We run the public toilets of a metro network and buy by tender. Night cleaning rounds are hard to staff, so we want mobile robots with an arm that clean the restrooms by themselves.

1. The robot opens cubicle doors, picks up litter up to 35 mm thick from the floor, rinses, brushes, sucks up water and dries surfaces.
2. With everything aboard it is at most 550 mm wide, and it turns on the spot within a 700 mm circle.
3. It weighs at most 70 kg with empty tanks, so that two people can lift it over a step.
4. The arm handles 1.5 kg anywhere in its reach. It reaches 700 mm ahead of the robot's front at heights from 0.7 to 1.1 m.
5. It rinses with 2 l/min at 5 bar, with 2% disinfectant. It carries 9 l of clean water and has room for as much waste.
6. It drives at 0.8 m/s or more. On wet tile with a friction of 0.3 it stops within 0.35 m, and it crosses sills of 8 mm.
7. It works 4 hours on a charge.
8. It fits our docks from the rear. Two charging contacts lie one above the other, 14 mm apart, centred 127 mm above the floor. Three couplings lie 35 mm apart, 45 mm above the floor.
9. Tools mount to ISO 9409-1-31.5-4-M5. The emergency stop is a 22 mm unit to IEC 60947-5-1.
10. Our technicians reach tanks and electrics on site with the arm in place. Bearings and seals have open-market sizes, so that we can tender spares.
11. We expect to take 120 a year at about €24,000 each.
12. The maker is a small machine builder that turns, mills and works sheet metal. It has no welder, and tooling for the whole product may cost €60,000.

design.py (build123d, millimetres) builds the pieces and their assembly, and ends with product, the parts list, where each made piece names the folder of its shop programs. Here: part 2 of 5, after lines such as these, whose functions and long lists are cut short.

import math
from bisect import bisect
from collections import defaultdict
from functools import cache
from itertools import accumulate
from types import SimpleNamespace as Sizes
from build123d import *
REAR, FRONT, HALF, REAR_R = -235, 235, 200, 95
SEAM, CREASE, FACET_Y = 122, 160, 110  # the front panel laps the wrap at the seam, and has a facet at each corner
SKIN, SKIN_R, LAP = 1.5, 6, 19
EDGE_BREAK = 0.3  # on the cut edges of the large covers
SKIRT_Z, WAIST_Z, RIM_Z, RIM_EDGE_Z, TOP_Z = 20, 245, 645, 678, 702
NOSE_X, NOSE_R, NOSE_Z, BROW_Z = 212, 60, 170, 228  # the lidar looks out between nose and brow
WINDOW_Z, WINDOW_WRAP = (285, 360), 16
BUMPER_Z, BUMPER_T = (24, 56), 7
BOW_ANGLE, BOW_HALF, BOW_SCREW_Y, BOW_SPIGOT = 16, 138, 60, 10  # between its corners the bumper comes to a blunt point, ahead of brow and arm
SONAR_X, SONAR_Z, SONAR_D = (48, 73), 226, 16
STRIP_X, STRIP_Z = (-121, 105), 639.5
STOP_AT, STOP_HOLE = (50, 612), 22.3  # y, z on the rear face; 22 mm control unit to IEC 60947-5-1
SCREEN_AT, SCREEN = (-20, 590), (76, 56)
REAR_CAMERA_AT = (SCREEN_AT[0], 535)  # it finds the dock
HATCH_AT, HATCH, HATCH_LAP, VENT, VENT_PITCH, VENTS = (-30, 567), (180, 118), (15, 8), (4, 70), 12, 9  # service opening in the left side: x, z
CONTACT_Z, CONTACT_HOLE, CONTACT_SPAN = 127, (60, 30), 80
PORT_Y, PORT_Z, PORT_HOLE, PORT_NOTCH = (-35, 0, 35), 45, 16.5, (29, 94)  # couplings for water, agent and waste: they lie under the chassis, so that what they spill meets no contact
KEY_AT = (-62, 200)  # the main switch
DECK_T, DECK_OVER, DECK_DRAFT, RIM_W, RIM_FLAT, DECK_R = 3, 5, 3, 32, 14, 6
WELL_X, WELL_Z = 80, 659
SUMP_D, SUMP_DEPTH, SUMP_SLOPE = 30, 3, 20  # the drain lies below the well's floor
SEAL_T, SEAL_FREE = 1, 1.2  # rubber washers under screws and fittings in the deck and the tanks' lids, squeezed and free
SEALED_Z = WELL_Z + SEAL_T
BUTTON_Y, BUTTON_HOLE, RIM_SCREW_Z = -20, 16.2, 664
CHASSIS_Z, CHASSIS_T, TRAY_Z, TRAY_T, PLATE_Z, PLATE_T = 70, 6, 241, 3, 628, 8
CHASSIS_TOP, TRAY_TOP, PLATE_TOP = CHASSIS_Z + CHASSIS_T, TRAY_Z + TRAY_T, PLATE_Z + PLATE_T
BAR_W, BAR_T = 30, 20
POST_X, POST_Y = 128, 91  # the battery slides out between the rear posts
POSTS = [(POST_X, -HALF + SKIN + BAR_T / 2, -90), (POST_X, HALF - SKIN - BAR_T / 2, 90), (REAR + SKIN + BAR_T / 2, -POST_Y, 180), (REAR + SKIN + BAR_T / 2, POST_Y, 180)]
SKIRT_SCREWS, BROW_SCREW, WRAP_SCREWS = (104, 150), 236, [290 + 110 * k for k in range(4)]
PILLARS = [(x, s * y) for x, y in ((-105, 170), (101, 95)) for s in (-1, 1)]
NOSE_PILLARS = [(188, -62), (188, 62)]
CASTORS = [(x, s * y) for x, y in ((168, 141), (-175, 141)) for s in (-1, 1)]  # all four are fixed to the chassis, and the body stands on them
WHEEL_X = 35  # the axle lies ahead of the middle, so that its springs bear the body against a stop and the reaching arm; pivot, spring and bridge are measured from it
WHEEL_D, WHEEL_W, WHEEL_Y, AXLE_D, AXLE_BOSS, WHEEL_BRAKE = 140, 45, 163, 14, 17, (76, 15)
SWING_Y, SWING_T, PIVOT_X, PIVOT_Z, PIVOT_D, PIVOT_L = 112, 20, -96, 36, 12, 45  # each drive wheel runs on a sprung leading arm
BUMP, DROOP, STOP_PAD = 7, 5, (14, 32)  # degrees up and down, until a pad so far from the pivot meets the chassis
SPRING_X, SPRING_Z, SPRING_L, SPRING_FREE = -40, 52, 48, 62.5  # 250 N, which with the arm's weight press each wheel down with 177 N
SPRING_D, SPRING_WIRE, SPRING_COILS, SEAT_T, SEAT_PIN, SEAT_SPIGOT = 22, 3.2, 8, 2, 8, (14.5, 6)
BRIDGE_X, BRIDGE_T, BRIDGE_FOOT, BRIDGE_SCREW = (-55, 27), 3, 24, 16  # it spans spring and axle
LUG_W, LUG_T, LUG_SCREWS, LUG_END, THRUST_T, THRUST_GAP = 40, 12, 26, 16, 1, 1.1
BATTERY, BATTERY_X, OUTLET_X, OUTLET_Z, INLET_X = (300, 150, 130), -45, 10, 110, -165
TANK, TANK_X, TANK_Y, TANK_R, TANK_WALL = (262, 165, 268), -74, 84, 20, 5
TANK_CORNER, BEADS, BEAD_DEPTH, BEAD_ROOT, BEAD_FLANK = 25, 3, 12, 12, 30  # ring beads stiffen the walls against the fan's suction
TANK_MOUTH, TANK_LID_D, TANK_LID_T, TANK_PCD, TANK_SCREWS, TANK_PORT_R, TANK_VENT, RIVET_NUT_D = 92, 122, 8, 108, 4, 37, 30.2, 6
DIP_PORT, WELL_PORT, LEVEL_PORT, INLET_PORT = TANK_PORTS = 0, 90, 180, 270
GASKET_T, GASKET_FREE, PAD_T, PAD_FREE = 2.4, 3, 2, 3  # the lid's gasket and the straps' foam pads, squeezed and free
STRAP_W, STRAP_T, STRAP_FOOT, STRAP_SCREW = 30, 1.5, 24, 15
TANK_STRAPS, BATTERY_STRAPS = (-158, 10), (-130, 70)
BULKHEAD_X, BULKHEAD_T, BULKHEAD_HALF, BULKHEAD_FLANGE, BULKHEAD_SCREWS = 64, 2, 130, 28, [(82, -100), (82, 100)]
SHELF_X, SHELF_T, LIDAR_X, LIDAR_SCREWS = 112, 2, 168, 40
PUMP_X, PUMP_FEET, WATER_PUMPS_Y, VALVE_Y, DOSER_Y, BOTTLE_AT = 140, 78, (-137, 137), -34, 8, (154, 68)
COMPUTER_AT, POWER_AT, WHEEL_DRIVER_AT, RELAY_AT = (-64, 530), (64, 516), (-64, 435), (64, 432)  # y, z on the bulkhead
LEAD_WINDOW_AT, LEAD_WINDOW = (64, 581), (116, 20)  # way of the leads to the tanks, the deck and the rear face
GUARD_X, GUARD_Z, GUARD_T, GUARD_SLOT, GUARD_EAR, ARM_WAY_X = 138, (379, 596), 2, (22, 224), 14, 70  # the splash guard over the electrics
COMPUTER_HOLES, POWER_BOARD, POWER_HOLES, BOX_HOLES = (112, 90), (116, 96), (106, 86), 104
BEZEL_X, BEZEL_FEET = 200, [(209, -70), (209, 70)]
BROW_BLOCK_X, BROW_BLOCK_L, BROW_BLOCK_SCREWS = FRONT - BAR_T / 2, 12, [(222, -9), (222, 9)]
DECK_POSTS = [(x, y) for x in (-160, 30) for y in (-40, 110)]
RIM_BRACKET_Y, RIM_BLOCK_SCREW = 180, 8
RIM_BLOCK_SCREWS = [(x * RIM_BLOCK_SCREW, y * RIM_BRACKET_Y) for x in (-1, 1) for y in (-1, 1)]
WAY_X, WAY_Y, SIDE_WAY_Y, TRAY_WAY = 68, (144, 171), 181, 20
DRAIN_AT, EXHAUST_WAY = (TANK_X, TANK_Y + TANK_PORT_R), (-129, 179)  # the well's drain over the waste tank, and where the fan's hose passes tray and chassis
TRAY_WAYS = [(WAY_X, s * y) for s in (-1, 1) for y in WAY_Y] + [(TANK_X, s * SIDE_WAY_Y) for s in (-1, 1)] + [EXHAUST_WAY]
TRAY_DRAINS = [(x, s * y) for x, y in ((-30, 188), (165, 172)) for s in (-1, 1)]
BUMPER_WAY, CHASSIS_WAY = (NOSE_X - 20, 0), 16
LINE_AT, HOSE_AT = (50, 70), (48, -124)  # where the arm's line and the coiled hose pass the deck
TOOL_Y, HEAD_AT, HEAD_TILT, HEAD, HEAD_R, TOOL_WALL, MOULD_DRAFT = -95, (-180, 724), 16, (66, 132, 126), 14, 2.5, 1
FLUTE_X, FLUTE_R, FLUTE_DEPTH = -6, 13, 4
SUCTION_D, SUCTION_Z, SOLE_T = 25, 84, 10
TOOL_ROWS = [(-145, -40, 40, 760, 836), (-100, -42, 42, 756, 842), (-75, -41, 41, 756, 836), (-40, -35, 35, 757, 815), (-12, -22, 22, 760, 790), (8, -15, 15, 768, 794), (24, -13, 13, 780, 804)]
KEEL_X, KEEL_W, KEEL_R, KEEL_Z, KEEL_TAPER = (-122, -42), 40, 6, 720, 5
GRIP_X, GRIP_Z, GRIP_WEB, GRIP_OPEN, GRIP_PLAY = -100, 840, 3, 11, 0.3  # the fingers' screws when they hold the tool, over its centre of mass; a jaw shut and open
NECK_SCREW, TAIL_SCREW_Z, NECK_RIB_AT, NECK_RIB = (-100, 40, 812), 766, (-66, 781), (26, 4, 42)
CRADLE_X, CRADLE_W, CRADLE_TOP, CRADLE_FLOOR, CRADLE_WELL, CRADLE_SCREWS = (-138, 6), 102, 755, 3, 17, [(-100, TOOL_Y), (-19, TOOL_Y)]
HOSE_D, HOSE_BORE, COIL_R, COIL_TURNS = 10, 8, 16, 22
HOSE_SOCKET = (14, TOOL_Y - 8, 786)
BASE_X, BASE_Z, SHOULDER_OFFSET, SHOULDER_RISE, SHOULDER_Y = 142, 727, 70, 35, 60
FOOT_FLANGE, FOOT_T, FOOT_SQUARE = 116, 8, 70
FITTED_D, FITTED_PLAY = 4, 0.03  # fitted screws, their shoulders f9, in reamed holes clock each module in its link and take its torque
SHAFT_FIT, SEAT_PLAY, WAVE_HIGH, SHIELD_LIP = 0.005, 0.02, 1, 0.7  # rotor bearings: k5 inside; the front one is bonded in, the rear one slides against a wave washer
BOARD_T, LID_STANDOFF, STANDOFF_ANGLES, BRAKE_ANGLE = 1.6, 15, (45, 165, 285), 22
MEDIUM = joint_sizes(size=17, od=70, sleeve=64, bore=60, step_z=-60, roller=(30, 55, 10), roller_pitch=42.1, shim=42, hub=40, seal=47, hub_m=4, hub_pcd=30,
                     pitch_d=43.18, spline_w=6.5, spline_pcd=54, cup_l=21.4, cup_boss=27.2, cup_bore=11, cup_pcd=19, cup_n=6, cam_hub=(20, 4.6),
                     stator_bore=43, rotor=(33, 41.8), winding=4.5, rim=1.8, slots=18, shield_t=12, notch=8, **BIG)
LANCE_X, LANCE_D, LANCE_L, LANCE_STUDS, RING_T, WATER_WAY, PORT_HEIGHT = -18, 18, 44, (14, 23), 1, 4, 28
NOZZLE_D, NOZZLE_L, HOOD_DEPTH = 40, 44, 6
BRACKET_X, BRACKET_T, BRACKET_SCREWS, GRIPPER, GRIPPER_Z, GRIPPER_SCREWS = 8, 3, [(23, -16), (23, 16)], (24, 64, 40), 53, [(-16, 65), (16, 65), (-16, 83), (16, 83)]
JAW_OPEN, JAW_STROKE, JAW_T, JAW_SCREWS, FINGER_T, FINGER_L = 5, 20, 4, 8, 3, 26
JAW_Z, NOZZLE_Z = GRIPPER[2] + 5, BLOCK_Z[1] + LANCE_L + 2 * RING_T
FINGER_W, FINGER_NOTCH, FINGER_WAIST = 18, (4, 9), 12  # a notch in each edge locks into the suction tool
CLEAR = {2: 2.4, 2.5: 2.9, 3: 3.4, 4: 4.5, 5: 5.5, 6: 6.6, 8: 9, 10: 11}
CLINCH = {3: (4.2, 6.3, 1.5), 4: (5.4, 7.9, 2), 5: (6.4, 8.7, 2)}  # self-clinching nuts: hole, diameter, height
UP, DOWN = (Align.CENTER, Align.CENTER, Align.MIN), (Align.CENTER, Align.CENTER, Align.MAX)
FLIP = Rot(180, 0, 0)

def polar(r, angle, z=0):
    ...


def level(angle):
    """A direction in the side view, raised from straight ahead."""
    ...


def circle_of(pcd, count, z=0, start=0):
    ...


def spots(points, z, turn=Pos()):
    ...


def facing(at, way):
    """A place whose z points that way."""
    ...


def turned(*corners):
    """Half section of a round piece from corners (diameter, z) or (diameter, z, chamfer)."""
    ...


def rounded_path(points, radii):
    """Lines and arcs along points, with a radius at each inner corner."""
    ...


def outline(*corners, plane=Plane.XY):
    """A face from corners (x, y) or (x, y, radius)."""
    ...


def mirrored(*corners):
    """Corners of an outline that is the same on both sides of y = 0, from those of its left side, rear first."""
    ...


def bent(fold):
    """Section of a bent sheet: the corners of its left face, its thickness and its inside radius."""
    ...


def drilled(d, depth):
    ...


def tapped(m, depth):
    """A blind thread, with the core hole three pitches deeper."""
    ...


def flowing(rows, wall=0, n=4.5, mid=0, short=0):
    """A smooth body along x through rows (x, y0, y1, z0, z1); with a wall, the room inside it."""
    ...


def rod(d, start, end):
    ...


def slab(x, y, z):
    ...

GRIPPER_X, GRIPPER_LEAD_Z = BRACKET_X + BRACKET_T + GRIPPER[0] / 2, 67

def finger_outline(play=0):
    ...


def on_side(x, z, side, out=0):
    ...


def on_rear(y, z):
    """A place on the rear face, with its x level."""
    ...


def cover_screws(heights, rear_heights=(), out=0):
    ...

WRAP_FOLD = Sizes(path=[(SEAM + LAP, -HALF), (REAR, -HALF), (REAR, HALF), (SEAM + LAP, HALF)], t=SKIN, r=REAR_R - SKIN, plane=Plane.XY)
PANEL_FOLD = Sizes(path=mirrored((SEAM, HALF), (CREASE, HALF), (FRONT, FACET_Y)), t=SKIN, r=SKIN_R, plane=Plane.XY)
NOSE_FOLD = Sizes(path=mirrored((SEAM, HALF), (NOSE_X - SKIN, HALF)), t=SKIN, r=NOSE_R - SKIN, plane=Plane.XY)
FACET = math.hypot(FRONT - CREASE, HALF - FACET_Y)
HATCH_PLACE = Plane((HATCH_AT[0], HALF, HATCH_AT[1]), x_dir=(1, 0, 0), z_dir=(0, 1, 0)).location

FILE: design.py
HATCH_SCREWS = [Pos(s * (HATCH[0] + HATCH_LAP[0]) / 2, 0) for s in (-1, 1)]


def standing(fold, z0, z1):
    extrude(Pos(0, 0, z0) * bent(fold), z1 - z0, dir=(0, 0, 1))


def cut_edges(sheet, t=SKIN):
    """Where the outline and the windows of a sheet meet its two faces."""
    rims = [face for face in sheet.faces() if 2 * face.area < t * sum(e.length for e in face.edges())]
    on_faces = {e for face in sheet.faces() if face not in rims for e in face.edges()}
    return [e for face in rims for e in face.edges() if e in on_faces and not e.is_closed]


@cache
def make_wrap(broken=True):
    """Slides off to the rear under the deck's rim."""
    with BuildPart() as wrap:
        standing(WRAP_FOLD, WAIST_Z, RIM_Z - 1)
        with Locations(cover_screws(WRAP_SCREWS, WRAP_SCREWS[::2])):
            drilled(CLEAR[4], SKIN)
        with Locations(on_rear(*STOP_AT), on_rear(*REAR_CAMERA_AT)):
            drilled(STOP_HOLE, SKIN)
        with Locations([on_side(STRIP_X[1] - 8, STRIP_Z, s) for s in (-1, 1)]):
            drilled(5, SKIN)  # leads of the light strips
        with BuildSketch(on_rear(*SCREEN_AT)):
            RectangleRounded(SCREEN[0] - 8, SCREEN[1] - 8, 3)
        extrude(amount=-SKIN, mode=Mode.SUBTRACT)
        with BuildSketch(HATCH_PLACE):
            RectangleRounded(*HATCH, 8)
        extrude(amount=-SKIN, mode=Mode.SUBTRACT)
        with Locations([HATCH_PLACE * at for at in HATCH_SCREWS]):
            drilled(CLINCH[4][0], SKIN)
        if broken:
            chamfer(cut_edges(wrap), EDGE_BREAK)
    return wrap.part


@cache
def make_hatch():
    """The waste tank's lid comes out behind it, with filter and float."""
    with BuildPart() as hatch:
        with BuildSketch():
            RectangleRounded(*(side + 2 * lap for side, lap in zip(HATCH, HATCH_LAP)), 12)
            with GridLocations(VENT_PITCH, 0, VENTS, 1):
                SlotOverall(VENT[1], VENT[0], 90, mode=Mode.SUBTRACT)
        extrude(amount=SKIN)
        with Locations(HATCH_SCREWS):
            Hole(CLEAR[4] / 2)
    return hatch.part


@cache
def make_skirt(broken=True):
    with BuildPart() as skirt:
        standing(WRAP_FOLD, SKIRT_Z, WAIST_Z - 1)
        with Locations(cover_screws((*SKIRT_SCREWS, BROW_SCREW), (SKIRT_SCREWS[0], BROW_SCREW)), [on_rear(s * CONTACT_SPAN / 2, CONTACT_Z) for s in (-1, 1)]):
            drilled(CLEAR[4], SKIN)
        with Locations([on_side(x, SONAR_Z, s) for x in SONAR_X for s in (-1, 1)]):
            drilled(SONAR_D + 0.2, SKIN)
        with Locations([on_rear(y, PORT_Z) for y in PORT_Y], on_rear(*KEY_AT)):
            drilled(PORT_HOLE, SKIN)
        with BuildSketch(on_rear(0, CONTACT_Z)):
            RectangleRounded(*CONTACT_HOLE, 3)
        extrude(amount=-SKIN, mode=Mode.SUBTRACT)
        if broken:
            chamfer(cut_edges(skirt), EDGE_BREAK)
    return skirt.part


def facet_plane(side):
    """x runs forward along the facet from the crease, y upward."""
    along = Vector(FRONT - CREASE, side * (FACET_Y - HALF), 0).normalized()
    return Plane((CREASE, side * HALF, 0), x_dir=along, z_dir=along.cross(Vector(0, 0, 1)))


@cache
def make_front_panel(broken=True):
    """Rises from the waist to the top of the deck; the depth camera looks through its window."""
    low, top = RIM_Z - 1, TOP_Z - 1
    with BuildPart() as panel:
        standing(PANEL_FOLD, WAIST_Z, top)
        add(slab((SEAM, CREASE + 3), (-HALF - 5, HALF + 5), (low, top)), mode=Mode.SUBTRACT)
        add(slab((FRONT - 4, FRONT + 5), (-FACET_Y - 6, FACET_Y + 6), WINDOW_Z), mode=Mode.SUBTRACT)
        for side in (-1, 1):
            extrude(outline((0, low), (7, low), (18, RIM_EDGE_Z - 2, 10), (FACET - 8, top), (0, top), plane=facet_plane(side)), 4, both=True, mode=Mode.SUBTRACT)
            extrude(outline((FACET, WINDOW_Z[0]), (FACET, WINDOW_Z[1]), (FACET - WINDOW_WRAP, WINDOW_Z[1], 6), (FACET - WINDOW_WRAP, WINDOW_Z[0], 6), plane=facet_plane(side)), 4, both=True, mode=Mode.SUBTRACT)
        with Locations(cover_screws(WRAP_SCREWS, out=SKIN)):
            drilled(CLEAR[4], SKIN)
        if broken:
            chamfer(cut_edges(panel), EDGE_BREAK)
    return panel.part


BROW_SCREW_PLACE = facing((FRONT + SKIN, 0, BROW_SCREW), (1, 0, 0))


@cache
def make_brow(broken=True):
    with BuildPart() as brow:
        standing(PANEL_FOLD, BROW_Z, WAIST_Z - 1)
        with Locations(cover_screws([BROW_SCREW], out=SKIN), BROW_SCREW_PLACE):
            drilled(CLEAR[4], SKIN)
        if broken:
            chamfer(cut_edges(brow), EDGE_BREAK)
    return brow.part


@cache
def make_brow_block():
    """Hangs under the tray and holds the middle of the brow."""
    with BuildPart() as block:
        Box(BAR_T, BAR_W, BROW_BLOCK_L, align=UP)
        with Locations([(x - BROW_BLOCK_X, y) for x, y in BROW_BLOCK_SCREWS]):
            Hole(2)  # M4
        with Locations(facing((BAR_T / 2, 0, BROW_SCREW - TRAY_Z + BROW_BLOCK_L), (1, 0, 0))):
            tapped(4, 9)
    return block.part


LAMP_Z, LAMP_D = 105, 22.3
BOW_SLOPE = math.tan(math.radians(BOW_ANGLE))
BOW_CORNER = NOSE_X - NOSE_R + NOSE_R * math.tan(math.radians(45 - BOW_ANGLE / 2))
BOW_TIP = BOW_CORNER + (HALF + SKIN) * BOW_SLOPE
BUMPER_LEAD, *BOW_SCREWS = (facing((NOSE_X - SKIN, y, sum(BUMPER_Z) / 2), (-1, 0, 0)) for y in (0, -BOW_SCREW_Y, BOW_SCREW_Y))


@cache
def make_nose(broken=True):
    with BuildPart() as nose:
        standing(NOSE_FOLD, SKIRT_Z, NOSE_Z)
        with Locations(cover_screws(SKIRT_SCREWS, out=SKIN)):
            drilled(CLEAR[4], SKIN)
        with Locations(facing((NOSE_X, 0, LAMP_Z), (1, 0, 0))):
            drilled(LAMP_D, SKIN)
        with Locations(BUMPER_LEAD):
            drilled(BOW_SPIGOT + 0.5, SKIN)
        with Locations(BOW_SCREWS):
            drilled(CLEAR[4], SKIN)
        if broken:
            chamfer(cut_edges(nose), EDGE_BREAK)
    return nose.part


@cache
def make_bumper_carrier():
    """Fills the bumper's point, and bears on the nose.."""
    end = BOW_TIP - BOW_HALF * BOW_SLOPE
    with BuildPart() as carrier:
        extrude(outline((NOSE_X, -BOW_HALF), (end, -BOW_HALF), (BOW_TIP, 0, NOSE_R), (end, BOW_HALF), (NOSE_X, BOW_HALF), plane=Plane.XY.offset(BUMPER_Z[0])), BUMPER_Z[1] - BUMPER_Z[0], dir=(0, 0, 1))
        for near, far in ((7, BOW_SCREW_Y - 6), (BOW_SCREW_Y + 6, BOW_HALF - 28)):  # pockets, open below
            for s in (-1, 1):
                corners = [(NOSE_X + 3, s * near), (NOSE_X + 3, s * far), *[(BOW_TIP - 3 - y * BOW_SLOPE, s * y) for y in (far, near)]]
                extrude(outline(*corners), BUMPER_Z[1] - 3, dir=(0, 0, 1), mode=Mode.SUBTRACT)
        with Locations(BUMPER_LEAD * Pos(0, 0, SKIN)):
            Cylinder(BOW_SPIGOT / 2, 2 * SKIN, align=DOWN)  # keeps the lead off the sheet's edge
            drilled(6, BOW_TIP - NOSE_X + 2 * SKIN)
        with Locations(BOW_SCREWS):
            drilled(3.3, 18)
    return carrier.part


def deck_outline(z, side, front, wall):
    """The deck's plan at z, drawn in by side at the rear and sides, and by front at the front."""
    side, front = side + wall - DECK_OVER, front + wall + 3
    return outline(*mirrored((REAR + side, HALF - side, REAR_R - side), (CREASE - 11 - wall / 2, HALF - side, 20 - wall), (FRONT - front, FACET_Y - 4 - wall / 3, 20 - wall)), plane=Plane.XY.offset(z))


def well_outline(z, inset):
    side = RIM_W + RIM_FLAT - DECK_OVER + inset
    return outline(*mirrored((REAR + side, HALF - side, REAR_R - side), (WELL_X - inset, HALF - side, 30 - inset)), plane=Plane.XY.offset(z))


def deck_body(wall=0, below=0):
    """The deck as a solid; with its wall, the shape beneath it."""
    lean, slope = math.tan(math.radians(DECK_DRAFT)), math.atan2(TOP_Z - RIM_EDGE_Z, RIM_W)
    knee, top, floor = RIM_EDGE_Z - wall * math.tan(math.pi / 4 - slope / 2), TOP_Z - wall, WELL_Z - wall
    drawn, sump = (knee - RIM_Z) * lean, SUMP_D / 2 + wall * math.tan(math.radians(SUMP_SLOPE / 2))
    with BuildPart() as body:
        loft([deck_outline(RIM_Z - below, -below * lean, -below * lean, wall), deck_outline(knee, drawn, drawn, wall),
              deck_outline(top, RIM_W - wall + wall * math.tan(slope / 2), (top - RIM_Z) * lean, wall)], ruled=True)
        loft([well_outline(floor, (TOP_Z - floor) * lean - wall), well_outline(TOP_Z + 1, -lean - wall)], ruled=True, mode=Mode.SUBTRACT)
        fillet(body.edges().filter_by_position(Axis.Z, top - 0.01, top + 0.01), DECK_R - wall)
        fillet(body.edges().filter_by_position(Axis.Z, floor - 0.01, floor + 0.01), DECK_R + wall)
        with Locations((*DRAIN_AT, floor - SUMP_DEPTH)):
            Cone(sump, sump + (SUMP_DEPTH + 1) / math.tan(math.radians(SUMP_SLOPE)), SUMP_DEPTH + 1, align=UP, mode=Mode.SUBTRACT)
        fillet(body.edges(Select.LAST).filter_by(GeomType.CIRCLE), DECK_R)
    return body.part


RIM_SCREW_Y = HALF + DECK_OVER - (RIM_SCREW_Z - RIM_Z) * math.tan(math.radians(DECK_DRAFT))
RIM_SCREW_PLACES = [Rot(0, 0, turn) * Pos(0, RIM_SCREW_Y, RIM_SCREW_Z) * Rot(DECK_DRAFT - 90, 0, 0) for turn in (0, 180)]
RIM_DRAWN = (RIM_EDGE_Z - RIM_Z) * math.tan(math.radians(DECK_DRAFT))
BUTTON_PLACE = facing((REAR - DECK_OVER + (RIM_W + RIM_DRAWN) / 2, BUTTON_Y, (RIM_EDGE_Z + TOP_Z) / 2), (RIM_EDGE_Z - TOP_Z, 0, RIM_W - RIM_DRAWN))
BASE_HOLE, LINE_HOLE = MEDIUM.od + 6, 25.5


@cache
def make_deck():
    with BuildPart() as deck:
        add(deck_body())
        add(deck_body(DECK_T, 5), mode=Mode.SUBTRACT)
        with Locations((BASE_X, 0, TOP_Z)):
            Hole(BASE_HOLE / 2)
        with Locations((*LINE_AT, WELL_Z)):
            Hole(LINE_HOLE / 2)
        with Locations(spots([HOSE_AT, DRAIN_AT], WELL_Z)):
            Hole(PORT_HOLE / 2)
        with Locations(spots(DECK_POSTS + CRADLE_SCREWS, WELL_Z)):
            Hole(CLEAR[5] / 2)
        with Locations(RIM_SCREW_PLACES):
            Hole(CLEAR[4] / 2, 5)
        with Locations(BUTTON_PLACE):
            Hole(BUTTON_HOLE / 2, 5)
    return deck.part


RIM_INSIDE = (RIM_SCREW_PLACES[0] * Pos(0, 0, -DECK_T)).position


@cache
def make_rim_block():
    """Holds the rim out at mid length."""
    foot = RIM_INSIDE.Y - (RIM_Z + 3 - RIM_INSIDE.Z) * math.tan(math.radians(DECK_DRAFT))
    head = RIM_INSIDE.Y - 6 * math.tan(math.radians(DECK_DRAFT))
    with BuildPart() as block:
        extrude(outline((RIM_BRACKET_Y - 7, PLATE_TOP), (HALF - 3, PLATE_TOP), (HALF - 3, RIM_Z + 3), (foot, RIM_Z + 3), (head, RIM_INSIDE.Z + 6), (RIM_BRACKET_Y + 7, RIM_INSIDE.Z + 6),
                        (RIM_BRACKET_Y + 7, PLATE_TOP + 6, 1.5), (RIM_BRACKET_Y - 7, PLATE_TOP + 6), plane=Plane.YZ), 14, both=True)
        with Locations([(x, RIM_BRACKET_Y, PLATE_TOP) for x in (-RIM_BLOCK_SCREW, RIM_BLOCK_SCREW)]):
            Hole(CLEAR[4] / 2)
        with Locations(RIM_SCREW_PLACES[0]):
            drilled(3.3, 25)
    return block.part


BEZEL_FACE = FRONT - 13


@cache
def make_camera_bezel():
    """The dark recess behind the front window, standing on the tray."""
    z0, z1, half = WINDOW_Z[0] - 6, WINDOW_Z[1] + 6, FACET_Y + 15
    with BuildPart() as bezel:
        extrude(outline(*mirrored((BEZEL_FACE - 3, half), (BEZEL_FACE - 0.5, half), (FRONT - 1, FACET_Y - 1)), plane=Plane.XY.offset(z0)), z1 - z0, dir=(0, 0, 1))
        add(slab((BEZEL_FACE, FRONT), (-half, half), (z0 + 3, z1 - 3)), mode=Mode.SUBTRACT)
        for x, y in BEZEL_FEET:
            add([slab((BEZEL_FACE - 5, BEZEL_FACE), (y - 10, y + 10), (TRAY_TOP, z1)), slab((BEZEL_X, BEZEL_FACE), (y - 10, y + 10), (TRAY_TOP, TRAY_TOP + 5))])
        with Locations(BEZEL_FEET):
            Hole(CLEAR[4] / 2)
        with Locations([facing((BEZEL_FACE, y, sum(WINDOW_Z) / 2), (1, 0, 0)) for y in (-22.5, 22.5)]):
            drilled(CLEAR[3], 3)
        with Locations(facing((BEZEL_FACE, 0, sum(WINDOW_Z) / 2), (1, 0, 0))):
            drilled(14, 3)
    return bezel.part


# ======== Frame and running gear
def inside_plan(z, play):
    side = SKIN + play
    return outline(*mirrored((REAR + side, HALF - side, REAR_R - side), (CREASE - side / 2, HALF - side, 6), (FRONT - side, FACET_Y - side / 3, 6)), plane=Plane.XY.offset(z))


def strap_screws(xs, half):
    return [(x, s * (half + STRAP_SCREW)) for x in xs for s in (-1, 1)]


LUG_Y = [SWING_Y + s * ((SWING_T + LUG_T) / 2 + THRUST_GAP) for s in (-1, 1)]
LUG_HOLES = [(WHEEL_X + PIVOT_X + dx * LUG_SCREWS / 2, s * y) for s in (-1, 1) for y in LUG_Y for dx in (-1, 1)]
BRIDGE_SCREW_X = BRIDGE_X[0] - BRIDGE_SCREW, BRIDGE_X[1] + BRIDGE_SCREW
BRIDGE_HOLES = [(WHEEL_X + x, s * SWING_Y) for s in (-1, 1) for x in BRIDGE_SCREW_X]
TANK_HALF, BATTERY_HALF = TANK_Y + TANK[1] / 2, BATTERY[1] / 2 + 1
PUMP_HOLES = [(PUMP_X + dx * PUMP_FEET / 2, y) for y in (*WATER_PUMPS_Y, VALVE_Y, DOSER_Y) for dx in (-1, 1)]
BOTTLE_HOLES = [(BOTTLE_AT[0] + dx, BOTTLE_AT[1]) for dx in (-22, 22)]
TRAY_NUTS = {4: PUMP_HOLES + BOTTLE_HOLES + BEZEL_FEET, 5: strap_screws(TANK_STRAPS, TANK_HALF) + BULKHEAD_SCREWS}


@cache
def make_chassis():
    side, outer, (behind, ahead) = SKIN + 0.5, SWING_Y + SWING_T / 2 + 2, (BRIDGE_X[0] + 1, BRIDGE_X[1] - 5)
    with BuildPart() as plate:
        extrude(outline(*mirrored((REAR + side, HALF - side, REAR_R - side), (NOSE_X - 4, HALF - side, NOSE_R - 2)), plane=Plane.XY.offset(CHASSIS_Z)), CHASSIS_T, dir=(0, 0, 1))
        room = [(-78, HALF + 5), (-78, 138.5, 3), (behind, 138.5, 3), (behind, 86, 3), (ahead, 86, 3), (ahead, outer, 3), (45, outer, 3), (45, 138.5, 3), (78, 138.5, 3), (78, HALF + 5)]
        for s in (-1, 1):  # room for wheel, brake, spring and the end of the swing arm
            extrude(outline(*[(WHEEL_X + x, s * y, *r) for x, y, *r in room]), 100, dir=(0, 0, 1), mode=Mode.SUBTRACT)
        extrude(outline(*mirrored((REAR, PORT_NOTCH[1] / 2), (REAR + PORT_NOTCH[0], PORT_NOTCH[1] / 2, 6))), 100, dir=(0, 0, 1), mode=Mode.SUBTRACT)  # the dock's hoses rise here
        with Locations([p[:2] for p in POSTS] + PILLARS + NOSE_PILLARS):
            Hole(CLEAR[8] / 2)
        with Locations(CASTORS):
            Hole(5.25)
        with Locations(LUG_HOLES):
            Hole(CLEAR[6] / 2)
        with Locations(strap_screws(BATTERY_STRAPS, BATTERY_HALF) + BRIDGE_HOLES):
            Hole(2.5)  # M5
        with Locations(BUMPER_WAY, EXHAUST_WAY):
            Hole(CHASSIS_WAY / 2)
    return plate.part


def bar(length):
    with BuildPart() as stick:
        Box(BAR_T, BAR_W, length, align=UP)
        with Locations(Pos(0, 0, length), FLIP):
            tapped(8, 16)
    return stick.part


@cache
def make_post():
    """Takes the covers' screws; the thread at each end is M8."""
    with BuildPart() as post:
        add(bar(PLATE_Z - CHASSIS_TOP))
        with Locations([facing((BAR_T / 2, 0, z - CHASSIS_TOP), (1, 0, 0)) for z in (*SKIRT_SCREWS, BROW_SCREW, *WRAP_SCREWS[:-1])]):
            tapped(4, 9)
        with Locations(facing((BAR_T / 2, 0, WRAP_SCREWS[-1] - CHASSIS_TOP), (1, 0, 0))):
            drilled(4, BAR_T / 2)  # M4, through to the end's thread: its screw is shorter
    return post.part


@cache
def make_tray_pillar():
    return bar(TRAY_Z - CHASSIS_TOP)


@cache
def make_nose_pillar():
    return bar(NOSE_Z - SHELF_T - CHASSIS_TOP)


@cache
def make_tray():
    """Carries the tanks and pumps, and keeps drips off the battery: the grommets stand proud, and it drains at its sides."""
    with BuildPart() as tray:
        extrude(inside_plan(TRAY_Z, 1), TRAY_T, dir=(0, 0, 1))
        with Locations([Pos(x, y, TRAY_Z) * Rot(0, 0, turn) for x, y, turn in POSTS]):
            Box(BAR_T + 1, BAR_W + 1, TRAY_T, align=UP, mode=Mode.SUBTRACT)
        with Locations(PILLARS):
            Hole(CLEAR[8] / 2)
        for m, holes in TRAY_NUTS.items():
            with Locations(holes):
                Hole(CLINCH[m][0] / 2)
        with Locations(BROW_BLOCK_SCREWS):
            Hole(CLEAR[4] / 2)
        with Locations(TRAY_WAYS):
            Hole(TRAY_WAY / 2)
        with Locations(TRAY_DRAINS):
            Hole(4)
    return tray.part


@cache
def make_arm_plate():
    with BuildPart() as plate:
        extrude(inside_plan(PLATE_Z, 0.5), PLATE_T, dir=(0, 0, 1))
        with BuildSketch(Plane.XY.offset(PLATE_Z)):
            with Locations((TANK_X + 6, 68)):
                RectangleRounded(150, 190, 25)
            with Locations((-214, 0)):
                RectangleRounded(22, 100, 8)
        extrude(amount=PLATE_T, mode=Mode.SUBTRACT)
        with Locations(spots(POSTS, PLATE_TOP)):
            Hole(CLEAR[8] / 2)
        with Locations((BASE_X, 0, PLATE_TOP)):
            Hole(MEDIUM.od / 2 + 0.25)
            with GridLocations(FOOT_SQUARE, FOOT_SQUARE, 2, 2):
                Hole(3)  # M6
            with Locations((-MEDIUM.od / 2 - 9, 0)):
                Box(30, 12, PLATE_T, align=DOWN, mode=Mode.SUBTRACT)  # way of the arm's cable
        with Locations(spots(DECK_POSTS + CRADLE_SCREWS, PLATE_TOP)):
            Hole(2.5)  # M5
        with Locations(spots(BULKHEAD_SCREWS, PLATE_TOP)):
            Hole(CLEAR[5] / 2)
        with Locations(spots(RIM_BLOCK_SCREWS, PLATE_TOP)):
            Hole(2)  # M4
        with Locations(spots([LINE_AT, HOSE_AT], PLATE_TOP)):
            Hole(14)
        with Locations([(STRIP_X[1] - 8, s * HALF, PLATE_Z) for s in (-1, 1)]):
            Box(12, 36, PLATE_T, align=UP, mode=Mode.SUBTRACT)  # leads of the light strips
    return plate.part

SHELF_FOLD = Sizes(path=[(SHELF_X + SHELF_T, TRAY_Z - 1), (SHELF_X + SHELF_T, NOSE_Z), (NOSE_X - 2, NOSE_Z)], t=SHELF_T, r=2, plane=Plane.XZ)


@cache
def make_lidar_shelf(broken=True):
    """Floor and back wall of the slot across the front."""
    inner, corner = HALF - SKIN - BAR_T - 1, POST_X + BAR_W / 2 + 1
    with BuildPart() as shelf:
        extrude(bent(SHELF_FOLD), HALF, both=True)
        extrude(outline(*mirrored((SHELF_X - 5, inner), (corner, inner, 1), (corner, HALF - 0.5), (NOSE_X - 2, HALF - 0.5, NOSE_R - 2))), 300, dir=(0, 0, 1), mode=Mode.INTERSECT)
        with Locations(NOSE_PILLARS):
            Hole(CLEAR[8] / 2)
        with Locations((LIDAR_X, 0)):
            Hole(6)
            with GridLocations(LIDAR_SCREWS, LIDAR_SCREWS, 2, 2):
                Hole(CLEAR[3] / 2)
        if broken:
            chamfer(cut_edges(shelf, SHELF_T), EDGE_BREAK)
    return shelf.part


BULKHEAD_FACE = BULKHEAD_X + BULKHEAD_T
BULKHEAD_FOLD = Sizes(path=[(BULKHEAD_X + BULKHEAD_FLANGE, TRAY_TOP), (BULKHEAD_X, TRAY_TOP), (BULKHEAD_X, PLATE_Z), (BULKHEAD_X + BULKHEAD_FLANGE, PLATE_Z)], t=BULKHEAD_T, r=2, plane=Plane.XZ)


def on_bulkhead(y, z):
    return Plane((BULKHEAD_FACE, y, z), x_dir=(0, 1, 0), z_dir=(1, 0, 0)).location


def grid(at, wide, high=None):
    return [at * Pos(sx * wide / 2, sy * (high or 0) / 2) for sx in (-1, 1) for sy in ((-1, 1) if high else (0,))]


BOX_SCREWS = grid(on_bulkhead(*COMPUTER_AT), *COMPUTER_HOLES) + grid(on_bulkhead(*WHEEL_DRIVER_AT), BOX_HOLES) + grid(on_bulkhead(*RELAY_AT), BOX_HOLES)
BOARD_SCREWS = grid(on_bulkhead(*POWER_AT), *POWER_HOLES)
GUARD_PLACE, GUARD_HIGH = on_bulkhead(0, sum(GUARD_Z) / 2), GUARD_Z[1] - GUARD_Z[0]
GUARD_HOLES = grid(Pos(), 2 * BULKHEAD_HALF - GUARD_EAR, GUARD_HIGH + GUARD_EAR)
GUARD_SCREWS = [GUARD_PLACE * at for at in GUARD_HOLES]


@cache
def make_bulkhead():
    """Parts the electrics from the tanks, and props the arm plate."""
    with BuildPart() as wall:
        extrude(bent(BULKHEAD_FOLD), BULKHEAD_HALF, both=True)
        with Locations([(*p, TRAY_TOP + BULKHEAD_T) for p in BULKHEAD_SCREWS]):
            drilled(CLEAR[5], BULKHEAD_T)
        with Locations([(*p, PLATE_Z) for p in BULKHEAD_SCREWS]):
            drilled(CLINCH[5][0], BULKHEAD_T)
        with Locations(BOX_SCREWS + BOARD_SCREWS):
            drilled(CLINCH[3][0], BULKHEAD_T)
        with Locations(GUARD_SCREWS):
            drilled(CLINCH[4][0], BULKHEAD_T)
        with BuildSketch(on_bulkhead(*LEAD_WINDOW_AT)):
            RectangleRounded(*LEAD_WINDOW, 4)
        extrude(amount=-BULKHEAD_T, mode=Mode.SUBTRACT)
    return wall.part


def guard_body(wall=0):
    """The shape under the guard, on a plate; with its wall, the guard as a solid. x runs across the bulkhead, y upward."""
    (deep, wide), lean = GUARD_SLOT, math.tan(math.radians(DECK_DRAFT))
    with BuildPart() as body:
        for way, half, top in ((-1, wide / 2 + wall, deep + wall), (1, 5 + wall, 2 * (ARM_WAY_X - BULKHEAD_FACE) + wall)):  # a duct below, and a small one above for the arm's leads
            side = [(BULKHEAD_HALF + 30, -20), (BULKHEAD_HALF + 30, wall), (half, wall, 5 - wall), (half - (top - wall) * lean, top, 3 + wall)]
            extrude(outline(*side, *[(-x, *rest) for x, *rest in side[::-1]], plane=Plane.XZ), GUARD_HIGH / 2 + 40, dir=(0, way, 0))
        with BuildSketch():
            RectangleRounded(2 * (BULKHEAD_HALF - GUARD_T + wall), GUARD_HIGH - 2 * (GUARD_T - wall), 9 + wall)
        extrude(amount=GUARD_X - BULKHEAD_FACE - GUARD_T + wall, taper=DECK_DRAFT)
        fillet(body.edges(Select.NEW), 4 - wall)
        fillet(body.edges().group_by(Axis.Z)[-1], 4 + wall)
    return body.part


@cache
def make_splash_guard():
    """Shuts the electrics off from pumps and hoses. Leads and cooling air enter from below; the air leaves by the bulkhead's window."""
    with BuildPart() as guard:
        add(guard_body(GUARD_T))
        add(guard_body(), mode=Mode.SUBTRACT)
        Box(2 * BULKHEAD_HALF + 10, GUARD_HIGH + 2 * GUARD_EAR, GUARD_X, align=UP, mode=Mode.INTERSECT)
        with Locations(GUARD_HOLES):
            Hole(CLEAR[4] / 2)
    return guard.part


def strap_fold(half, height, r):
    y, foot = half + STRAP_T, half + STRAP_FOOT
    return Sizes(path=[(-foot, STRAP_T), (-y, STRAP_T), (-y, height + STRAP_T), (y, height + STRAP_T), (y, STRAP_T), (foot, STRAP_T)], t=STRAP_T, r=r, plane=Plane.YZ)


TANK_FOLD, BATTERY_FOLD = strap_fold(TANK_HALF, TANK[2] + PAD_T, 2), strap_fold(BATTERY_HALF, BATTERY[2] + PAD_T, 2)


def strap(fold, half):
    with BuildPart() as band:
        extrude(bent(fold), STRAP_W / 2, both=True)
        with Locations(strap_screws([0], half)):
            Hole(CLEAR[5] / 2)
    return band.part


@cache
def make_tank_strap():
    return strap(TANK_FOLD, TANK_HALF)


@cache
def make_battery_strap():
    return strap(BATTERY_FOLD, BATTERY_HALF)


def stop_pad(angle, way):
    """The ends of a face of the swing arm that lies flat under the chassis once the arm has turned so far."""
    tilt = math.radians(angle)
    return [(PIVOT_X + way * out, PIVOT_Z + (CHASSIS_Z - PIVOT_Z - out * math.sin(tilt)) / math.cos(tilt)) for out in STOP_PAD]


@cache
def make_swing_arm():
    """Drawn lying flat: x forward, y up from the floor. The spring stands in its saddle."""
    axle, belly, saddle, front, rear = WHEEL_D / 2, PIVOT_Z - LUG_END, SPRING_Z - SEAT_T, stop_pad(BUMP, 1), stop_pad(DROOP, -1)
    with BuildPart() as arm:
        extrude(outline((AXLE_BOSS, axle + AXLE_BOSS, 12), (-AXLE_BOSS, axle + AXLE_BOSS, 12), (-AXLE_BOSS, saddle, 7), (front[1][0], saddle, 7), (*front[1], 3), front[0], rear[0], (*rear[1], 3),
                        (PIVOT_X - LUG_END, belly, 14), (PIVOT_X + LUG_END, belly, 20), (SPRING_X + 10, belly + 8, 30), (AXLE_BOSS, axle - AXLE_BOSS, 14)), SWING_T / 2, both=True)
        with Locations((PIVOT_X, PIVOT_Z)):
            Hole(PIVOT_D / 2 + 1)
        with Locations((0, axle)):
            Hole(AXLE_D / 2)
        with Locations(facing((SPRING_X, saddle, 0), (0, 1, 0))):
            drilled(SEAT_PIN, 5)
        with Locations(facing((0, axle + AXLE_BOSS, 0), (0, 1, 0))):
            drilled(6, 12)  # M6 set screw on the axle's flat
    return arm.part


@cache
def make_wheel_spring():
    return make_ring(SPRING_D - 2 * SPRING_WIRE, SPRING_D, SPRING_L)


@cache
def make_spring_seat():
    """Its spigot enters the spring, and its pin the swing arm or the bridge; z = 0 is the face that the spring bears on."""
    (d, high), pin, end = SEAT_SPIGOT, SEAT_PIN - 0.2, -SEAT_T - BRIDGE_T
    with BuildPart() as seat:
        revolve(turned((0, high), (d - 3, high), (d, 2), (d, 0), (SPRING_D, 0), (SPRING_D, -SEAT_T), (pin, -SEAT_T), (pin, end, 0.5), (0, end)), Axis.Z)
    return seat.part


BRIDGE_LOW, BRIDGE_TOP = CHASSIS_TOP + BRIDGE_T, SPRING_Z + SPRING_L + SEAT_T + BRIDGE_T
BRIDGE_FOLD = Sizes(path=[(BRIDGE_X[0] - BRIDGE_FOOT, BRIDGE_LOW), (BRIDGE_X[0] - BRIDGE_T, BRIDGE_LOW), (BRIDGE_X[0] - BRIDGE_T, BRIDGE_TOP),
                          (BRIDGE_X[1] + BRIDGE_T, BRIDGE_TOP), (BRIDGE_X[1] + BRIDGE_T, BRIDGE_LOW), (BRIDGE_X[1] + BRIDGE_FOOT, BRIDGE_LOW)], t=BRIDGE_T, r=3, plane=Plane.XZ)


@cache
def make_spring_bridge():
    """Takes the spring's upper end."""
    with BuildPart() as bridge:
        extrude(bent(BRIDGE_FOLD), SPRING_D / 2, both=True)
        with Locations([(x, 0, BRIDGE_LOW) for x in BRIDGE_SCREW_X]):
            drilled(CLEAR[5], BRIDGE_T)
        with Locations((SPRING_X, 0, BRIDGE_TOP)):
            drilled(SEAT_PIN, BRIDGE_T)
    return bridge.part


@cache
def make_pivot_lug():
    """One on each side of a swing arm. Drawn lying flat: y down from the chassis."""
    drop = CHASSIS_Z - PIVOT_Z
    with BuildPart() as lug:
        extrude(outline((-LUG_W / 2, 0), (LUG_W / 2, 0), (LUG_W / 2, drop + LUG_END, 12), (-LUG_W / 2, drop + LUG_END, 12)), LUG_T / 2, both=True)
        with Locations((0, drop)):
            Hole(PIVOT_D / 2)
        with Locations(facing((0, drop + LUG_END, 0), (0, 1, 0))):
            drilled(6, LUG_END)  # M6 set screw on the pin
        with Locations([facing((s * LUG_SCREWS / 2, 0, 0), (0, -1, 0)) for s in (-1, 1)]):
            tapped(6, 12)
    return lug.part


# ======== Water
TANK_SCREW_PLACES = circle_of(TANK_PCD, TANK_SCREWS, start=45)


def tank_body(wall=0):
    """The tank as a solid; with its wall, the room inside it."""
    flank = math.radians(BEAD_FLANK)
    root, rise, skin = BEAD_ROOT / 2 + wall * math.tan(math.pi / 4 - flank / 2), BEAD_DEPTH * math.tan(flank), TANK_CORNER - wall
    side = [(skin, wall, TANK_R - wall)]
    for z in (TANK[2] * (k + 1) / (BEADS + 1) for k in range(BEADS)):
        side += [(skin, z - root - rise, 10 - wall), (skin - BEAD_DEPTH, z - root, 5 + wall), (skin - BEAD_DEPTH, z + root, 5 + wall), (skin, z + root + rise, 10 - wall)]
    profile = outline((0, wall), *side, (skin, TANK[2] - wall, TANK_R - wall), (0, TANK[2] - wall), plane=Plane.XZ)
    x, y = TANK[0] / 2 - TANK_CORNER, TANK[1] / 2 - TANK_CORNER
    with BuildPart() as body:
        add(slab((-x, x), (-y, y), (wall, TANK[2] - wall)))
        for turn, (out, along) in zip((0, 90, 180, 270), ((x, y), (y, x)) * 2):
            corner = Rot(0, 0, turn) * Pos(out, along)
            extrude(corner * profile, 2 * along, dir=polar(1, turn - 90))
            revolve(corner * profile, Axis(corner.position, (0, 0, 1)), 90)
    return body.part


@cache
def make_tank():
    """9 litres; one holds clean water, the other waste."""
    with BuildPart() as tank:
        add(tank_body())
        add(tank_body(TANK_WALL), mode=Mode.SUBTRACT)
        with Locations((0, 0, TANK[2])):
            drilled(TANK_MOUTH, TANK_WALL)
            with Locations(TANK_SCREW_PLACES):
                drilled(RIVET_NUT_D, TANK_WALL)
    return tank.part


@cache
def make_tank_gasket():
    with BuildPart() as gasket:
        Cylinder(TANK_LID_D / 2, GASKET_FREE, align=UP)
        Hole(TANK_MOUTH / 2)
        with Locations(TANK_SCREW_PLACES):
            Hole(CLEAR[4] / 2)
    return gasket.part


@cache
def make_tank_lid():
    with BuildPart() as cover:
        Cylinder(TANK_LID_D / 2, TANK_LID_T, align=UP)
        Hole(TANK_VENT / 2)
        with Locations(TANK_SCREW_PLACES):
            Hole(CLEAR[4] / 2)
        with Locations([polar(TANK_PORT_R, a) for a in TANK_PORTS]):
            Hole(6.1)
    return cover.part


BOTTLE_D, BOTTLE_H = 80, 112


@cache
def make_bottle_cup():
    with BuildPart() as cup:
        revolve(turned((0, 0), (BOTTLE_D + 5, 0), (BOTTLE_D + 5, 55), (BOTTLE_D + 0.8, 55, 1), (BOTTLE_D + 0.8, 8), (BOTTLE_D - 12, 8), (BOTTLE_D - 12, 3), (0, 3)), Axis.Z)
        with GridLocations(44, 0, 2, 1):
            Hole(CLEAR[4] / 2)
    return cup.part


@cache
def make_power_board():
    with BuildPart() as board:
        Box(*POWER_BOARD, BOARD_T, align=UP)
        with GridLocations(*POWER_HOLES, 2, 2):
            Hole(1.6)
    return board.part


# ======== Stowed tool
HEAD_PLACE = Pos(HEAD_AT[0], 0, HEAD_AT[1]) * Rot(0, HEAD_TILT, 0)
BLADE_X, BLADE_T, BLADE_L, BRUSH_X, BRUSH_W = 6, 3, 100, 20, 6
BRISTLES, BLADES, FEET = 10.5, 9, 6  # how far they stand below the sole: bristles and blades bend before anything hard lands
DUCT_D, NIPPLE_D, SPIGOT_L = HOSE_BORE + 2 * TOOL_WALL, 10, 6


def head_plan(wall):
    with BuildSketch() as plan:
        RectangleRounded(HEAD[0] - 2 * wall, HEAD[1] - 2 * wall, HEAD_R - wall)
        with Locations([(FLUTE_X, s * (HEAD[1] / 2 + FLUTE_R - FLUTE_DEPTH)) for s in (-1, 1)]):
            Circle(FLUTE_R + wall, mode=Mode.SUBTRACT)  # a flute down each side
    return plan.sketch


def head_body(wall=0):
    """The head as a solid; with its wall, the room inside it."""
    with BuildPart() as head:
        extrude(head_plan(wall), HEAD[2] - wall, taper=MOULD_DRAFT)
        fillet(head.edges().group_by(Axis.Z)[-1], 3.5 - wall)
    return head.part


PORT_X = HEAD[0] / 2 - SUCTION_Z * math.tan(math.radians(MOULD_DRAFT))
PORT_PLACE = facing((PORT_X, 0, SUCTION_Z), (1, 0, 0))


def duct(d, points, radii):
    """A round bar along a bent path."""
    path = Wire(rounded_path(points, radii))
    return Solid.sweep(Face(Wire.make_circle(d / 2, Plane(points[0], z_dir=path % 0))), path)


@cache
def make_suction_head():
    """A cup that the sole closes from below."""
    with BuildPart() as head:
        add(head_body())
        add(head_body(TOOL_WALL), mode=Mode.SUBTRACT)
        with Locations(PORT_PLACE * Pos(0, 0, 1)):
            drilled(SUCTION_D, TOOL_WALL + 2)
    return head.part


@cache
def make_sole():
    """The air sweeps the narrow channel between the two blades, and lifts the water through a strainer and up a riser as wide as the hose.."""
    mouth = PORT_X - SPIGOT_L - 0.2
    riser = lambda z: [(0, 0, z), (0, 0, SUCTION_Z), (mouth, 0, SUCTION_Z)]
    with BuildPart() as sole:
        extrude(head_plan(TOOL_WALL + 0.05), SOLE_T, taper=MOULD_DRAFT)
        Box(2 * BLADE_X - BLADE_T, BLADE_L, 3, align=DOWN)  # roof of the channel
        with GridLocations(0, BLADE_L - 3, 1, 2):
            Box(2 * BLADE_X - BLADE_T, 3, FEET, align=DOWN)  # its ends
        add([duct(DUCT_D, riser(SOLE_T - 1), [12]), rod(NIPPLE_D + 2 * TOOL_WALL, (mouth - SPIGOT_L - 3, 0, SUCTION_Z), (mouth, 0, SUCTION_Z))])
        add([duct(HOSE_BORE, riser(SOLE_T - 2), [12]), rod(NIPPLE_D + 0.3, (mouth - SPIGOT_L, 0, SUCTION_Z), (mouth, 0, SUCTION_Z))], mode=Mode.SUBTRACT)
        for x, wide, deep in ((BLADE_X, BLADE_T, 7), (BRUSH_X, BRUSH_W, 6)):
            with GridLocations(2 * x, 0, 2, 1):
                Box(wide + 0.2, BLADE_L + 0.4, deep, align=UP, mode=Mode.SUBTRACT)
        add(slab((-3, 3), (-18, 18), (-1, SOLE_T - 1.5)), mode=Mode.SUBTRACT)
        with GridLocations(0, 4, 1, 9):
            Box(6, 2, 3, align=DOWN, mode=Mode.SUBTRACT)  # strainer
        with Locations([(s * (BLADE_X + BRUSH_X - 1.5) / 2, 0, 2) for s in (-1, 1)]):
            Box(6, BLADE_L, SOLE_T, align=UP, mode=Mode.SUBTRACT)  # lightening
    return sole.part


SOCKET_X, SOCKET_Z = GRIP_X + GRIPPER_X - LANCE_X, GRIP_Z + GRIPPER_Z + JAW_Z - NOZZLE_Z - NOZZLE_L
NECK_SCREWS = [facing((NECK_SCREW[0], s * NECK_SCREW[1], NECK_SCREW[2]), (0, s, 0)) for s in (-1, 1)]
TAIL_SCREW = facing((HOSE_SOCKET[0], HOSE_SOCKET[1] - TOOL_Y - 12, TAIL_SCREW_Z), (0, -1, 0))


@cache
def make_tool_neck():
    """A duct leads through it from the sole's riser to the hose, and its keel stands in the cradle.
    The fingers drop into two pockets and close into seats of their own outline; the nozzle enters a socket beside them as a second support"""
    x, y, z = HOSE_SOCKET[0], HOSE_SOCKET[1] - TOOL_Y, HOSE_SOCKET[2]
    face = HEAD_PLACE * PORT_PLACE
    front, along = Plane(face.position, z_dir=level(MOULD_DRAFT - HEAD_TILT)), lambda s: (face * Pos(0, 0, s)).position
    way, bends = [along(-2 * SPIGOT_L), along(70), (-10, 0, 775), (x, 0, z), (x, y - 3, z)], [60, 20, 7]
    half, seat, wide, floor = FINGER_W / 2 + 2, GRIP_WEB + JAW_T + FINGER_T, GRIP_OPEN + JAW_T + FINGER_T + 3, GRIP_Z - FINGER_L + 2
    with BuildPart() as room:
        add(flowing(TOOL_ROWS, TOOL_WALL, n=3, mid=None, short=70))
        split(bisect_by=front.offset(TOOL_WALL))
        add([duct(DUCT_D, way[:3], bends), slab((GRIP_X - half - 4, SOCKET_X), (-wide - TOOL_WALL, wide + TOOL_WALL), (floor - TOOL_WALL, GRIP_Z + 5)),
             rod(NOZZLE_D + 4 + 2 * TOOL_WALL, (SOCKET_X, 0, SOCKET_Z - TOOL_WALL), (SOCKET_X, 0, GRIP_Z + 5))], mode=Mode.SUBTRACT)
        with Locations(NECK_SCREWS):
            drilled(7, 13)
    with BuildPart() as neck:
        add([flowing(TOOL_ROWS, n=3, mid=None), rod(HOSE_D + 6, (x, 0, z), (x, y - 12, z))])
        split(bisect_by=front)
        with BuildSketch(Plane.XY.offset(KEEL_Z)):
            with Locations((sum(KEEL_X) / 2, 0)):
                RectangleRounded(KEEL_X[1] - KEEL_X[0], KEEL_W, KEEL_R)
        extrude(amount=CRADLE_TOP + 14 - KEEL_Z, taper=-KEEL_TAPER)
        extrude(outline((2, 782), (20, 788), (27, 820, 1.5), (11, 820, 1.5), plane=Plane.XZ), 10, both=True)  # thumb lug
        extrude(outline((x - 5.5, z), (x - 5.5, TAIL_SCREW_Z - 5.5, 5), (x + 5.5, TAIL_SCREW_Z - 5.5, 5), (x + 5.5, z), plane=Plane.XZ), 12 - y, dir=(0, -1, 0))
        with BuildSketch(Plane.XZ):
            with Locations(NECK_RIB_AT):
                SlotOverall(*NECK_RIB[:2], 6)
        extrude(amount=NECK_RIB[2], both=True)
        add([rod(SUCTION_D - 0.2, along(-SPIGOT_L), along(1)), rod(NIPPLE_D, along(-2 * SPIGOT_L), along(0))])
        add([room.part, duct(HOSE_BORE, way, bends), rod(HOSE_D + 0.2, (x, y - 2, z), (x, y - 13, z))], mode=Mode.SUBTRACT)
        for s in (-1, 1):
            extrude(Plane((GRIP_X, s * GRIP_WEB, GRIP_Z), x_dir=(1, 0, 0), z_dir=(0, 1, 0)) * finger_outline(GRIP_PLAY), seat, dir=(0, s, 0), mode=Mode.SUBTRACT)
            add(slab((GRIP_X - half, GRIP_X + half), sorted((s * seat, s * wide)), (floor, GRIP_Z + 5)), mode=Mode.SUBTRACT)
        with Locations((SOCKET_X, 0, SOCKET_Z)):
            Cone(NOZZLE_D / 2 + GRIP_PLAY, NOZZLE_D / 2 + 2, GRIP_Z - SOCKET_Z, align=UP, mode=Mode.SUBTRACT)
        with Locations((SOCKET_X, 0, SOCKET_Z), [(GRIP_X, s * (seat + wide) / 2, floor) for s in (-1, 1)]):
            drilled(4, TOOL_WALL + 1)  # drains
        with Locations(NECK_SCREWS):
            Cylinder(3.2, 5, align=UP, mode=Mode.SUBTRACT)
            drilled(2.3, 11)
        with Locations(TAIL_SCREW):
            drilled(3.3, 17.5)
        add(slab((KEEL_X[0] + 3, KEEL_X[1] - 3), (3 - KEEL_W / 2, KEEL_W / 2 - 3), (KEEL_Z, CRADLE_TOP - 2)), mode=Mode.SUBTRACT)
        add([rod(10, (end, 0, KEEL_Z), (end, 0, CRADLE_TOP + 11)) for end in (KEEL_X[0] + 14, KEEL_X[1] - 18)], mode=Mode.SUBTRACT)  # powder and water leave here
    return neck.part


@cache
def make_squeegee_blade():
    with BuildPart() as blade:
        with BuildSketch():
            with Locations((0, (7 - BLADES) / 2)):
                Rectangle(BLADE_L, 7 + BLADES)
            with Locations([(x, -BLADES) for x in range(-40, 41, 20)]):
                Circle(1.5, mode=Mode.SUBTRACT)  # lets the water in
        extrude(amount=BLADE_T)
    return blade.part


def cradle_body(wall=0):
    """The cradle as a solid; with its wall, the room beneath it."""
    height, floor = CRADLE_TOP - SEALED_Z, KEEL_Z - SEALED_Z
    with BuildPart() as cradle:
        with BuildSketch():
            with Locations((sum(CRADLE_X) / 2, 0)):
                RectangleRounded(CRADLE_X[1] - CRADLE_X[0] - 2 * wall, CRADLE_W - 2 * wall, 22 - wall)
        extrude(amount=height - wall, taper=MOULD_DRAFT)
        fillet(cradle.edges().group_by(Axis.Z)[-1], 6 - wall)
        with BuildSketch(Plane.XY.offset(floor - wall)):
            with Locations((sum(KEEL_X) / 2, 0)):
                RectangleRounded(KEEL_X[1] - KEEL_X[0] + 0.6 + 2 * wall, KEEL_W + 0.6 + 2 * wall, KEEL_R + wall)
        extrude(amount=height - floor + wall, taper=-KEEL_TAPER, mode=Mode.SUBTRACT)
        fillet(cradle.edges(Select.LAST).group_by(Axis.Z)[0], 1 + wall)
        fillet(cradle.faces().sort_by(Axis.Z)[-1].inner_wires()[0].edges(), 3.5 - wall)
        with Locations([(x, 0, 0 if wall else CRADLE_FLOOR) for x, _ in CRADLE_SCREWS]):
            Cone(CRADLE_WELL / 2 + wall, CRADLE_WELL / 2 + wall + height * math.tan(math.radians(MOULD_DRAFT)), height, align=UP, mode=Mode.SUBTRACT)
        fillet([e for e in cradle.edges(Select.LAST) if e.is_closed and e.center().Z > 1], 0.8)
    return cradle.part


@cache
def make_cradle():
    """The tool's keel drops into its pocket."""
    with BuildPart() as cradle:
        add(cradle_body())
        add(cradle_body(TOOL_WALL), mode=Mode.SUBTRACT)
        with Locations([(x, 0, CRADLE_FLOOR) for x, _ in CRADLE_SCREWS]):
            drilled(CLEAR[5], CRADLE_FLOOR)
            with GridLocations(0, CRADLE_WELL - 3.6, 1, 2):
                Cone(1.2, 1.3, CRADLE_FLOOR, align=DOWN, mode=Mode.SUBTRACT)  # drains
    return cradle.part


# ======== Bought parts
SCREW_HEADS = {"ISO4762": {2: (3.8, 2), 2.5: (4.5, 2.5), 3: (5.5, 3), 4: (7, 4), 5: (8.5, 5), 6: (10, 6), 8: (13, 8)}, "ISO7380": {3: (5.7, 1.65), 4: (7.6, 2.2), 5: (9.5, 2.75), 8: (14, 4.4)}}

WASHERS = {4: (4.3, 8), 5: (5.2, 10), 12: (12.2, 16), 16: (16.2, 19), 25: (25.2, 31), 30: (30.2, 38)}  # rubber: bore, outside
RINGS = {2.5: (4.5, 0.5), 3: (5.5, 0.5), 4: (7, 0.5), 6: (10, RING_T), 10: (14, RING_T)}  # nylon: outside, thickness


def ring(*corners):
    with BuildPart() as part:
        revolve(turned(*corners), Axis.Z)
    return part.part


@cache
def make_ring(bore, od, height):
    return ring((bore, 0), (od, 0), (od, height), (bore, height))


def make_sealing_washer(m):
    return make_ring(*WASHERS[m], SEAL_FREE)


def make_sealing_ring(m):
    return make_ring(1.02 * m + 0.05, *RINGS[m])


@cache
def make_screw(standard, m, length):
    tip = [(0, -length), (m, -length, 0.1 * m)]
    if standard == "ISO4026":
        head, top = [(m, 0)], 0
    elif standard == "ISO4027":
        tip, head, top = [(0, -length), (m / 4, -length), (m, 3 * m / 8 - length)], [(m, 0)], 0
    elif standard == "ISO10642":
        head, top = [(m, -0.62 * m), (2.24 * m, 0)], 0
    elif standard == "TAPPING":
        tip, head, top = [(0, -length), (0.8, -length), (m, 0.8 * m - length)], [(m, 0), (1.9 * m, 0), (1.9 * m, 0.45 * m), (1.25 * m, 0.75 * m)], 0.75 * m
    else:
        d, top = SCREW_HEADS[standard][m]
        head = [(m, 0), (d, 0), (d, top, 0.1 * top)] if standard == "ISO4762" else [(m, 0), (d, 0), (d, 0.15 * top), (0.85 * d, 0.55 * top), (0.45 * d, top)]
    with BuildPart() as screw:
        revolve(turned(*tip, *head, (0, top)), Axis.Z)
        with BuildSketch(Plane.XY.offset(top)):
            RegularPolygon((0.4 if standard == "ISO4762" else 0.25 if standard in ("ISO4026", "ISO4027") else 0.31) * m, 6, major_radius=False)
        extrude(amount=-0.35 * m, mode=Mode.SUBTRACT)
    return screw.part


@cache
def make_nut(m, flats, height):
    with BuildPart() as nut:
        with BuildSketch():
            RegularPolygon(flats / 2, 6, major_radius=False)
            Circle(m / 2, mode=Mode.SUBTRACT)
        extrude(amount=height)
    return nut.part


STANDOFFS = {2.5: (4, 4.5), 3: (5.5, 6), 5: (8, 8)}  # across flats, stud length


def standoff_depth(m, length):
    return min(length - 1, 3 * m)


@cache
def make_standoff(m, length):
    flats, stud = STANDOFFS[m]
    with BuildPart() as post:
        with BuildSketch():
            RegularPolygon(flats / 2, 6, major_radius=False)
        extrude(amount=length)
        Cylinder(m / 2, stud, align=DOWN)
        with Locations((0, 0, length)):
            drilled(m, standoff_depth(m, length))
    return post.part


@cache
def make_dowel(d, length):
    return ring((0, 0), (d, 0, 0.4), (d, length, 0.4), (0, length))


@cache
def make_fitted_screw(length):
    """A shoulder screw, M3; z = 0 is the shoulder's end."""
    d = FITTED_D - FITTED_PLAY
    with BuildPart() as screw:
        revolve(turned((0, -7), (3, -7, 0.3), (3, -1.5), (2.2, -1.5), (2.2, 0), (d, 0), (d, length), (7, length), (7, length + 3, 0.3), (0, length + 3)), Axis.Z)
        with BuildSketch(Plane.XY.offset(length + 3)):
            RegularPolygon(1, 6, major_radius=False)
        extrude(amount=-1.5, mode=Mode.SUBTRACT)
    return screw.part


@cache
def make_wave_washer(bore, od, t):
    """Three waves, at the working height; free, it stands 0.9 higher."""
    wave = (WAVE_HIGH - t) / 2
    rims = [Edge.make_spline([polar(d / 2, a, wave + polar(wave, 3 * a).X) for a in range(0, 360, 10)], periodic=True) for d in (bore, od)]
    with BuildPart() as washer:
        extrude(Face.make_surface_from_curves(*rims), t, dir=(0, 0, 1))
    return washer.part


@cache
def make_o_ring(bore):
    with BuildPart() as seal:
        Torus(bore / 2 + 0.75, 0.75)
    return seal.part


@cache
def make_ball_inner(d, od, width):
    return make_ring(d, d + 0.32 * (od - d), width)


@cache
def make_ball_outer(d, od, width):
    shield, race = d + 0.32 * (od - d) + 0.2, od - 0.32 * (od - d)
    return ring((od, 0, 0.3), (od, width, 0.3), (race, width), (race, width - 0.3), (shield, width - 0.3), (shield, 0.3), (race, 0.3), (race, 0))


@cache
def make_roller_outer(j):
    p, (_, od, width) = j.roller_pitch + 0.5, j.roller
    return ring((p, 0), (od, 0, 0.4), (od, width, 0.4), (p, width), (p, width / 2 + 2.2), (p + 4.4, width / 2), (p, width / 2 - 2.2))


@cache
def make_roller_inner(j):
    p, (d, _, width) = j.roller_pitch, j.roller
    return ring((d, 0, 0.4), (p - 0.5, 0), (p - 0.5, width / 2 - 2.2), (p, width / 2 - 2.2), (p + 4.4, width / 2), (p, width / 2 + 2.2), (p - 0.5, width / 2 + 2.2), (p - 0.5, width), (d, width, 0.4))


@cache
def make_lip_seal(j):
    return ring((j.seal, -1), (j.seal, -5, 0.3), (j.seal - 2, -5), (j.seal - 2, -2), (j.hub + 2, -2), (j.hub + 1.4, -4.4), (j.hub - 0.4, -4), (j.hub + 0.8, -1))


@cache
def make_circular_spline(j):
    with BuildPart() as spline:
        revolve(turned((1.002 * j.pitch_d, j.spline_z), (j.bore, j.spline_z, 0.4), (j.bore, j.shield_z, 0.4), (1.002 * j.pitch_d, j.shield_z)), Axis.Z)
        with PolarLocations(j.spline_pcd / 2, j.spline_n):
            Hole(CLEAR[j.spline_m] / 2)
    return spline.part


@cache
def make_flexspline(j):
    d, t, z = 0.993 * j.pitch_d, 0.012 * j.pitch_d, j.cup_z
    with BuildPart() as cup:
        revolve(turned((j.cup_bore, z), (j.cup_boss, z), (j.cup_boss, z - t / 2), (d - t, z - t / 2, 3 * t), (d - t, j.spline_z + t), (d, j.spline_z), (d, j.shield_z), (d - 3 * t, j.shield_z),
                       (d - 3 * t, z - 1.5 * t, 2.5 * t), (j.cup_boss, z - 1.5 * t), (j.cup_boss, z - j.boss_t), (j.cup_bore, z - j.boss_t)), Axis.Z)
        with PolarLocations(j.cup_pcd / 2, j.cup_n):
            Hole(CLEAR[j.cup_m] / 2)
    return cup.part


def set_screw_z(j):
    return j.spline_z + j.cam_hub[1] / 2
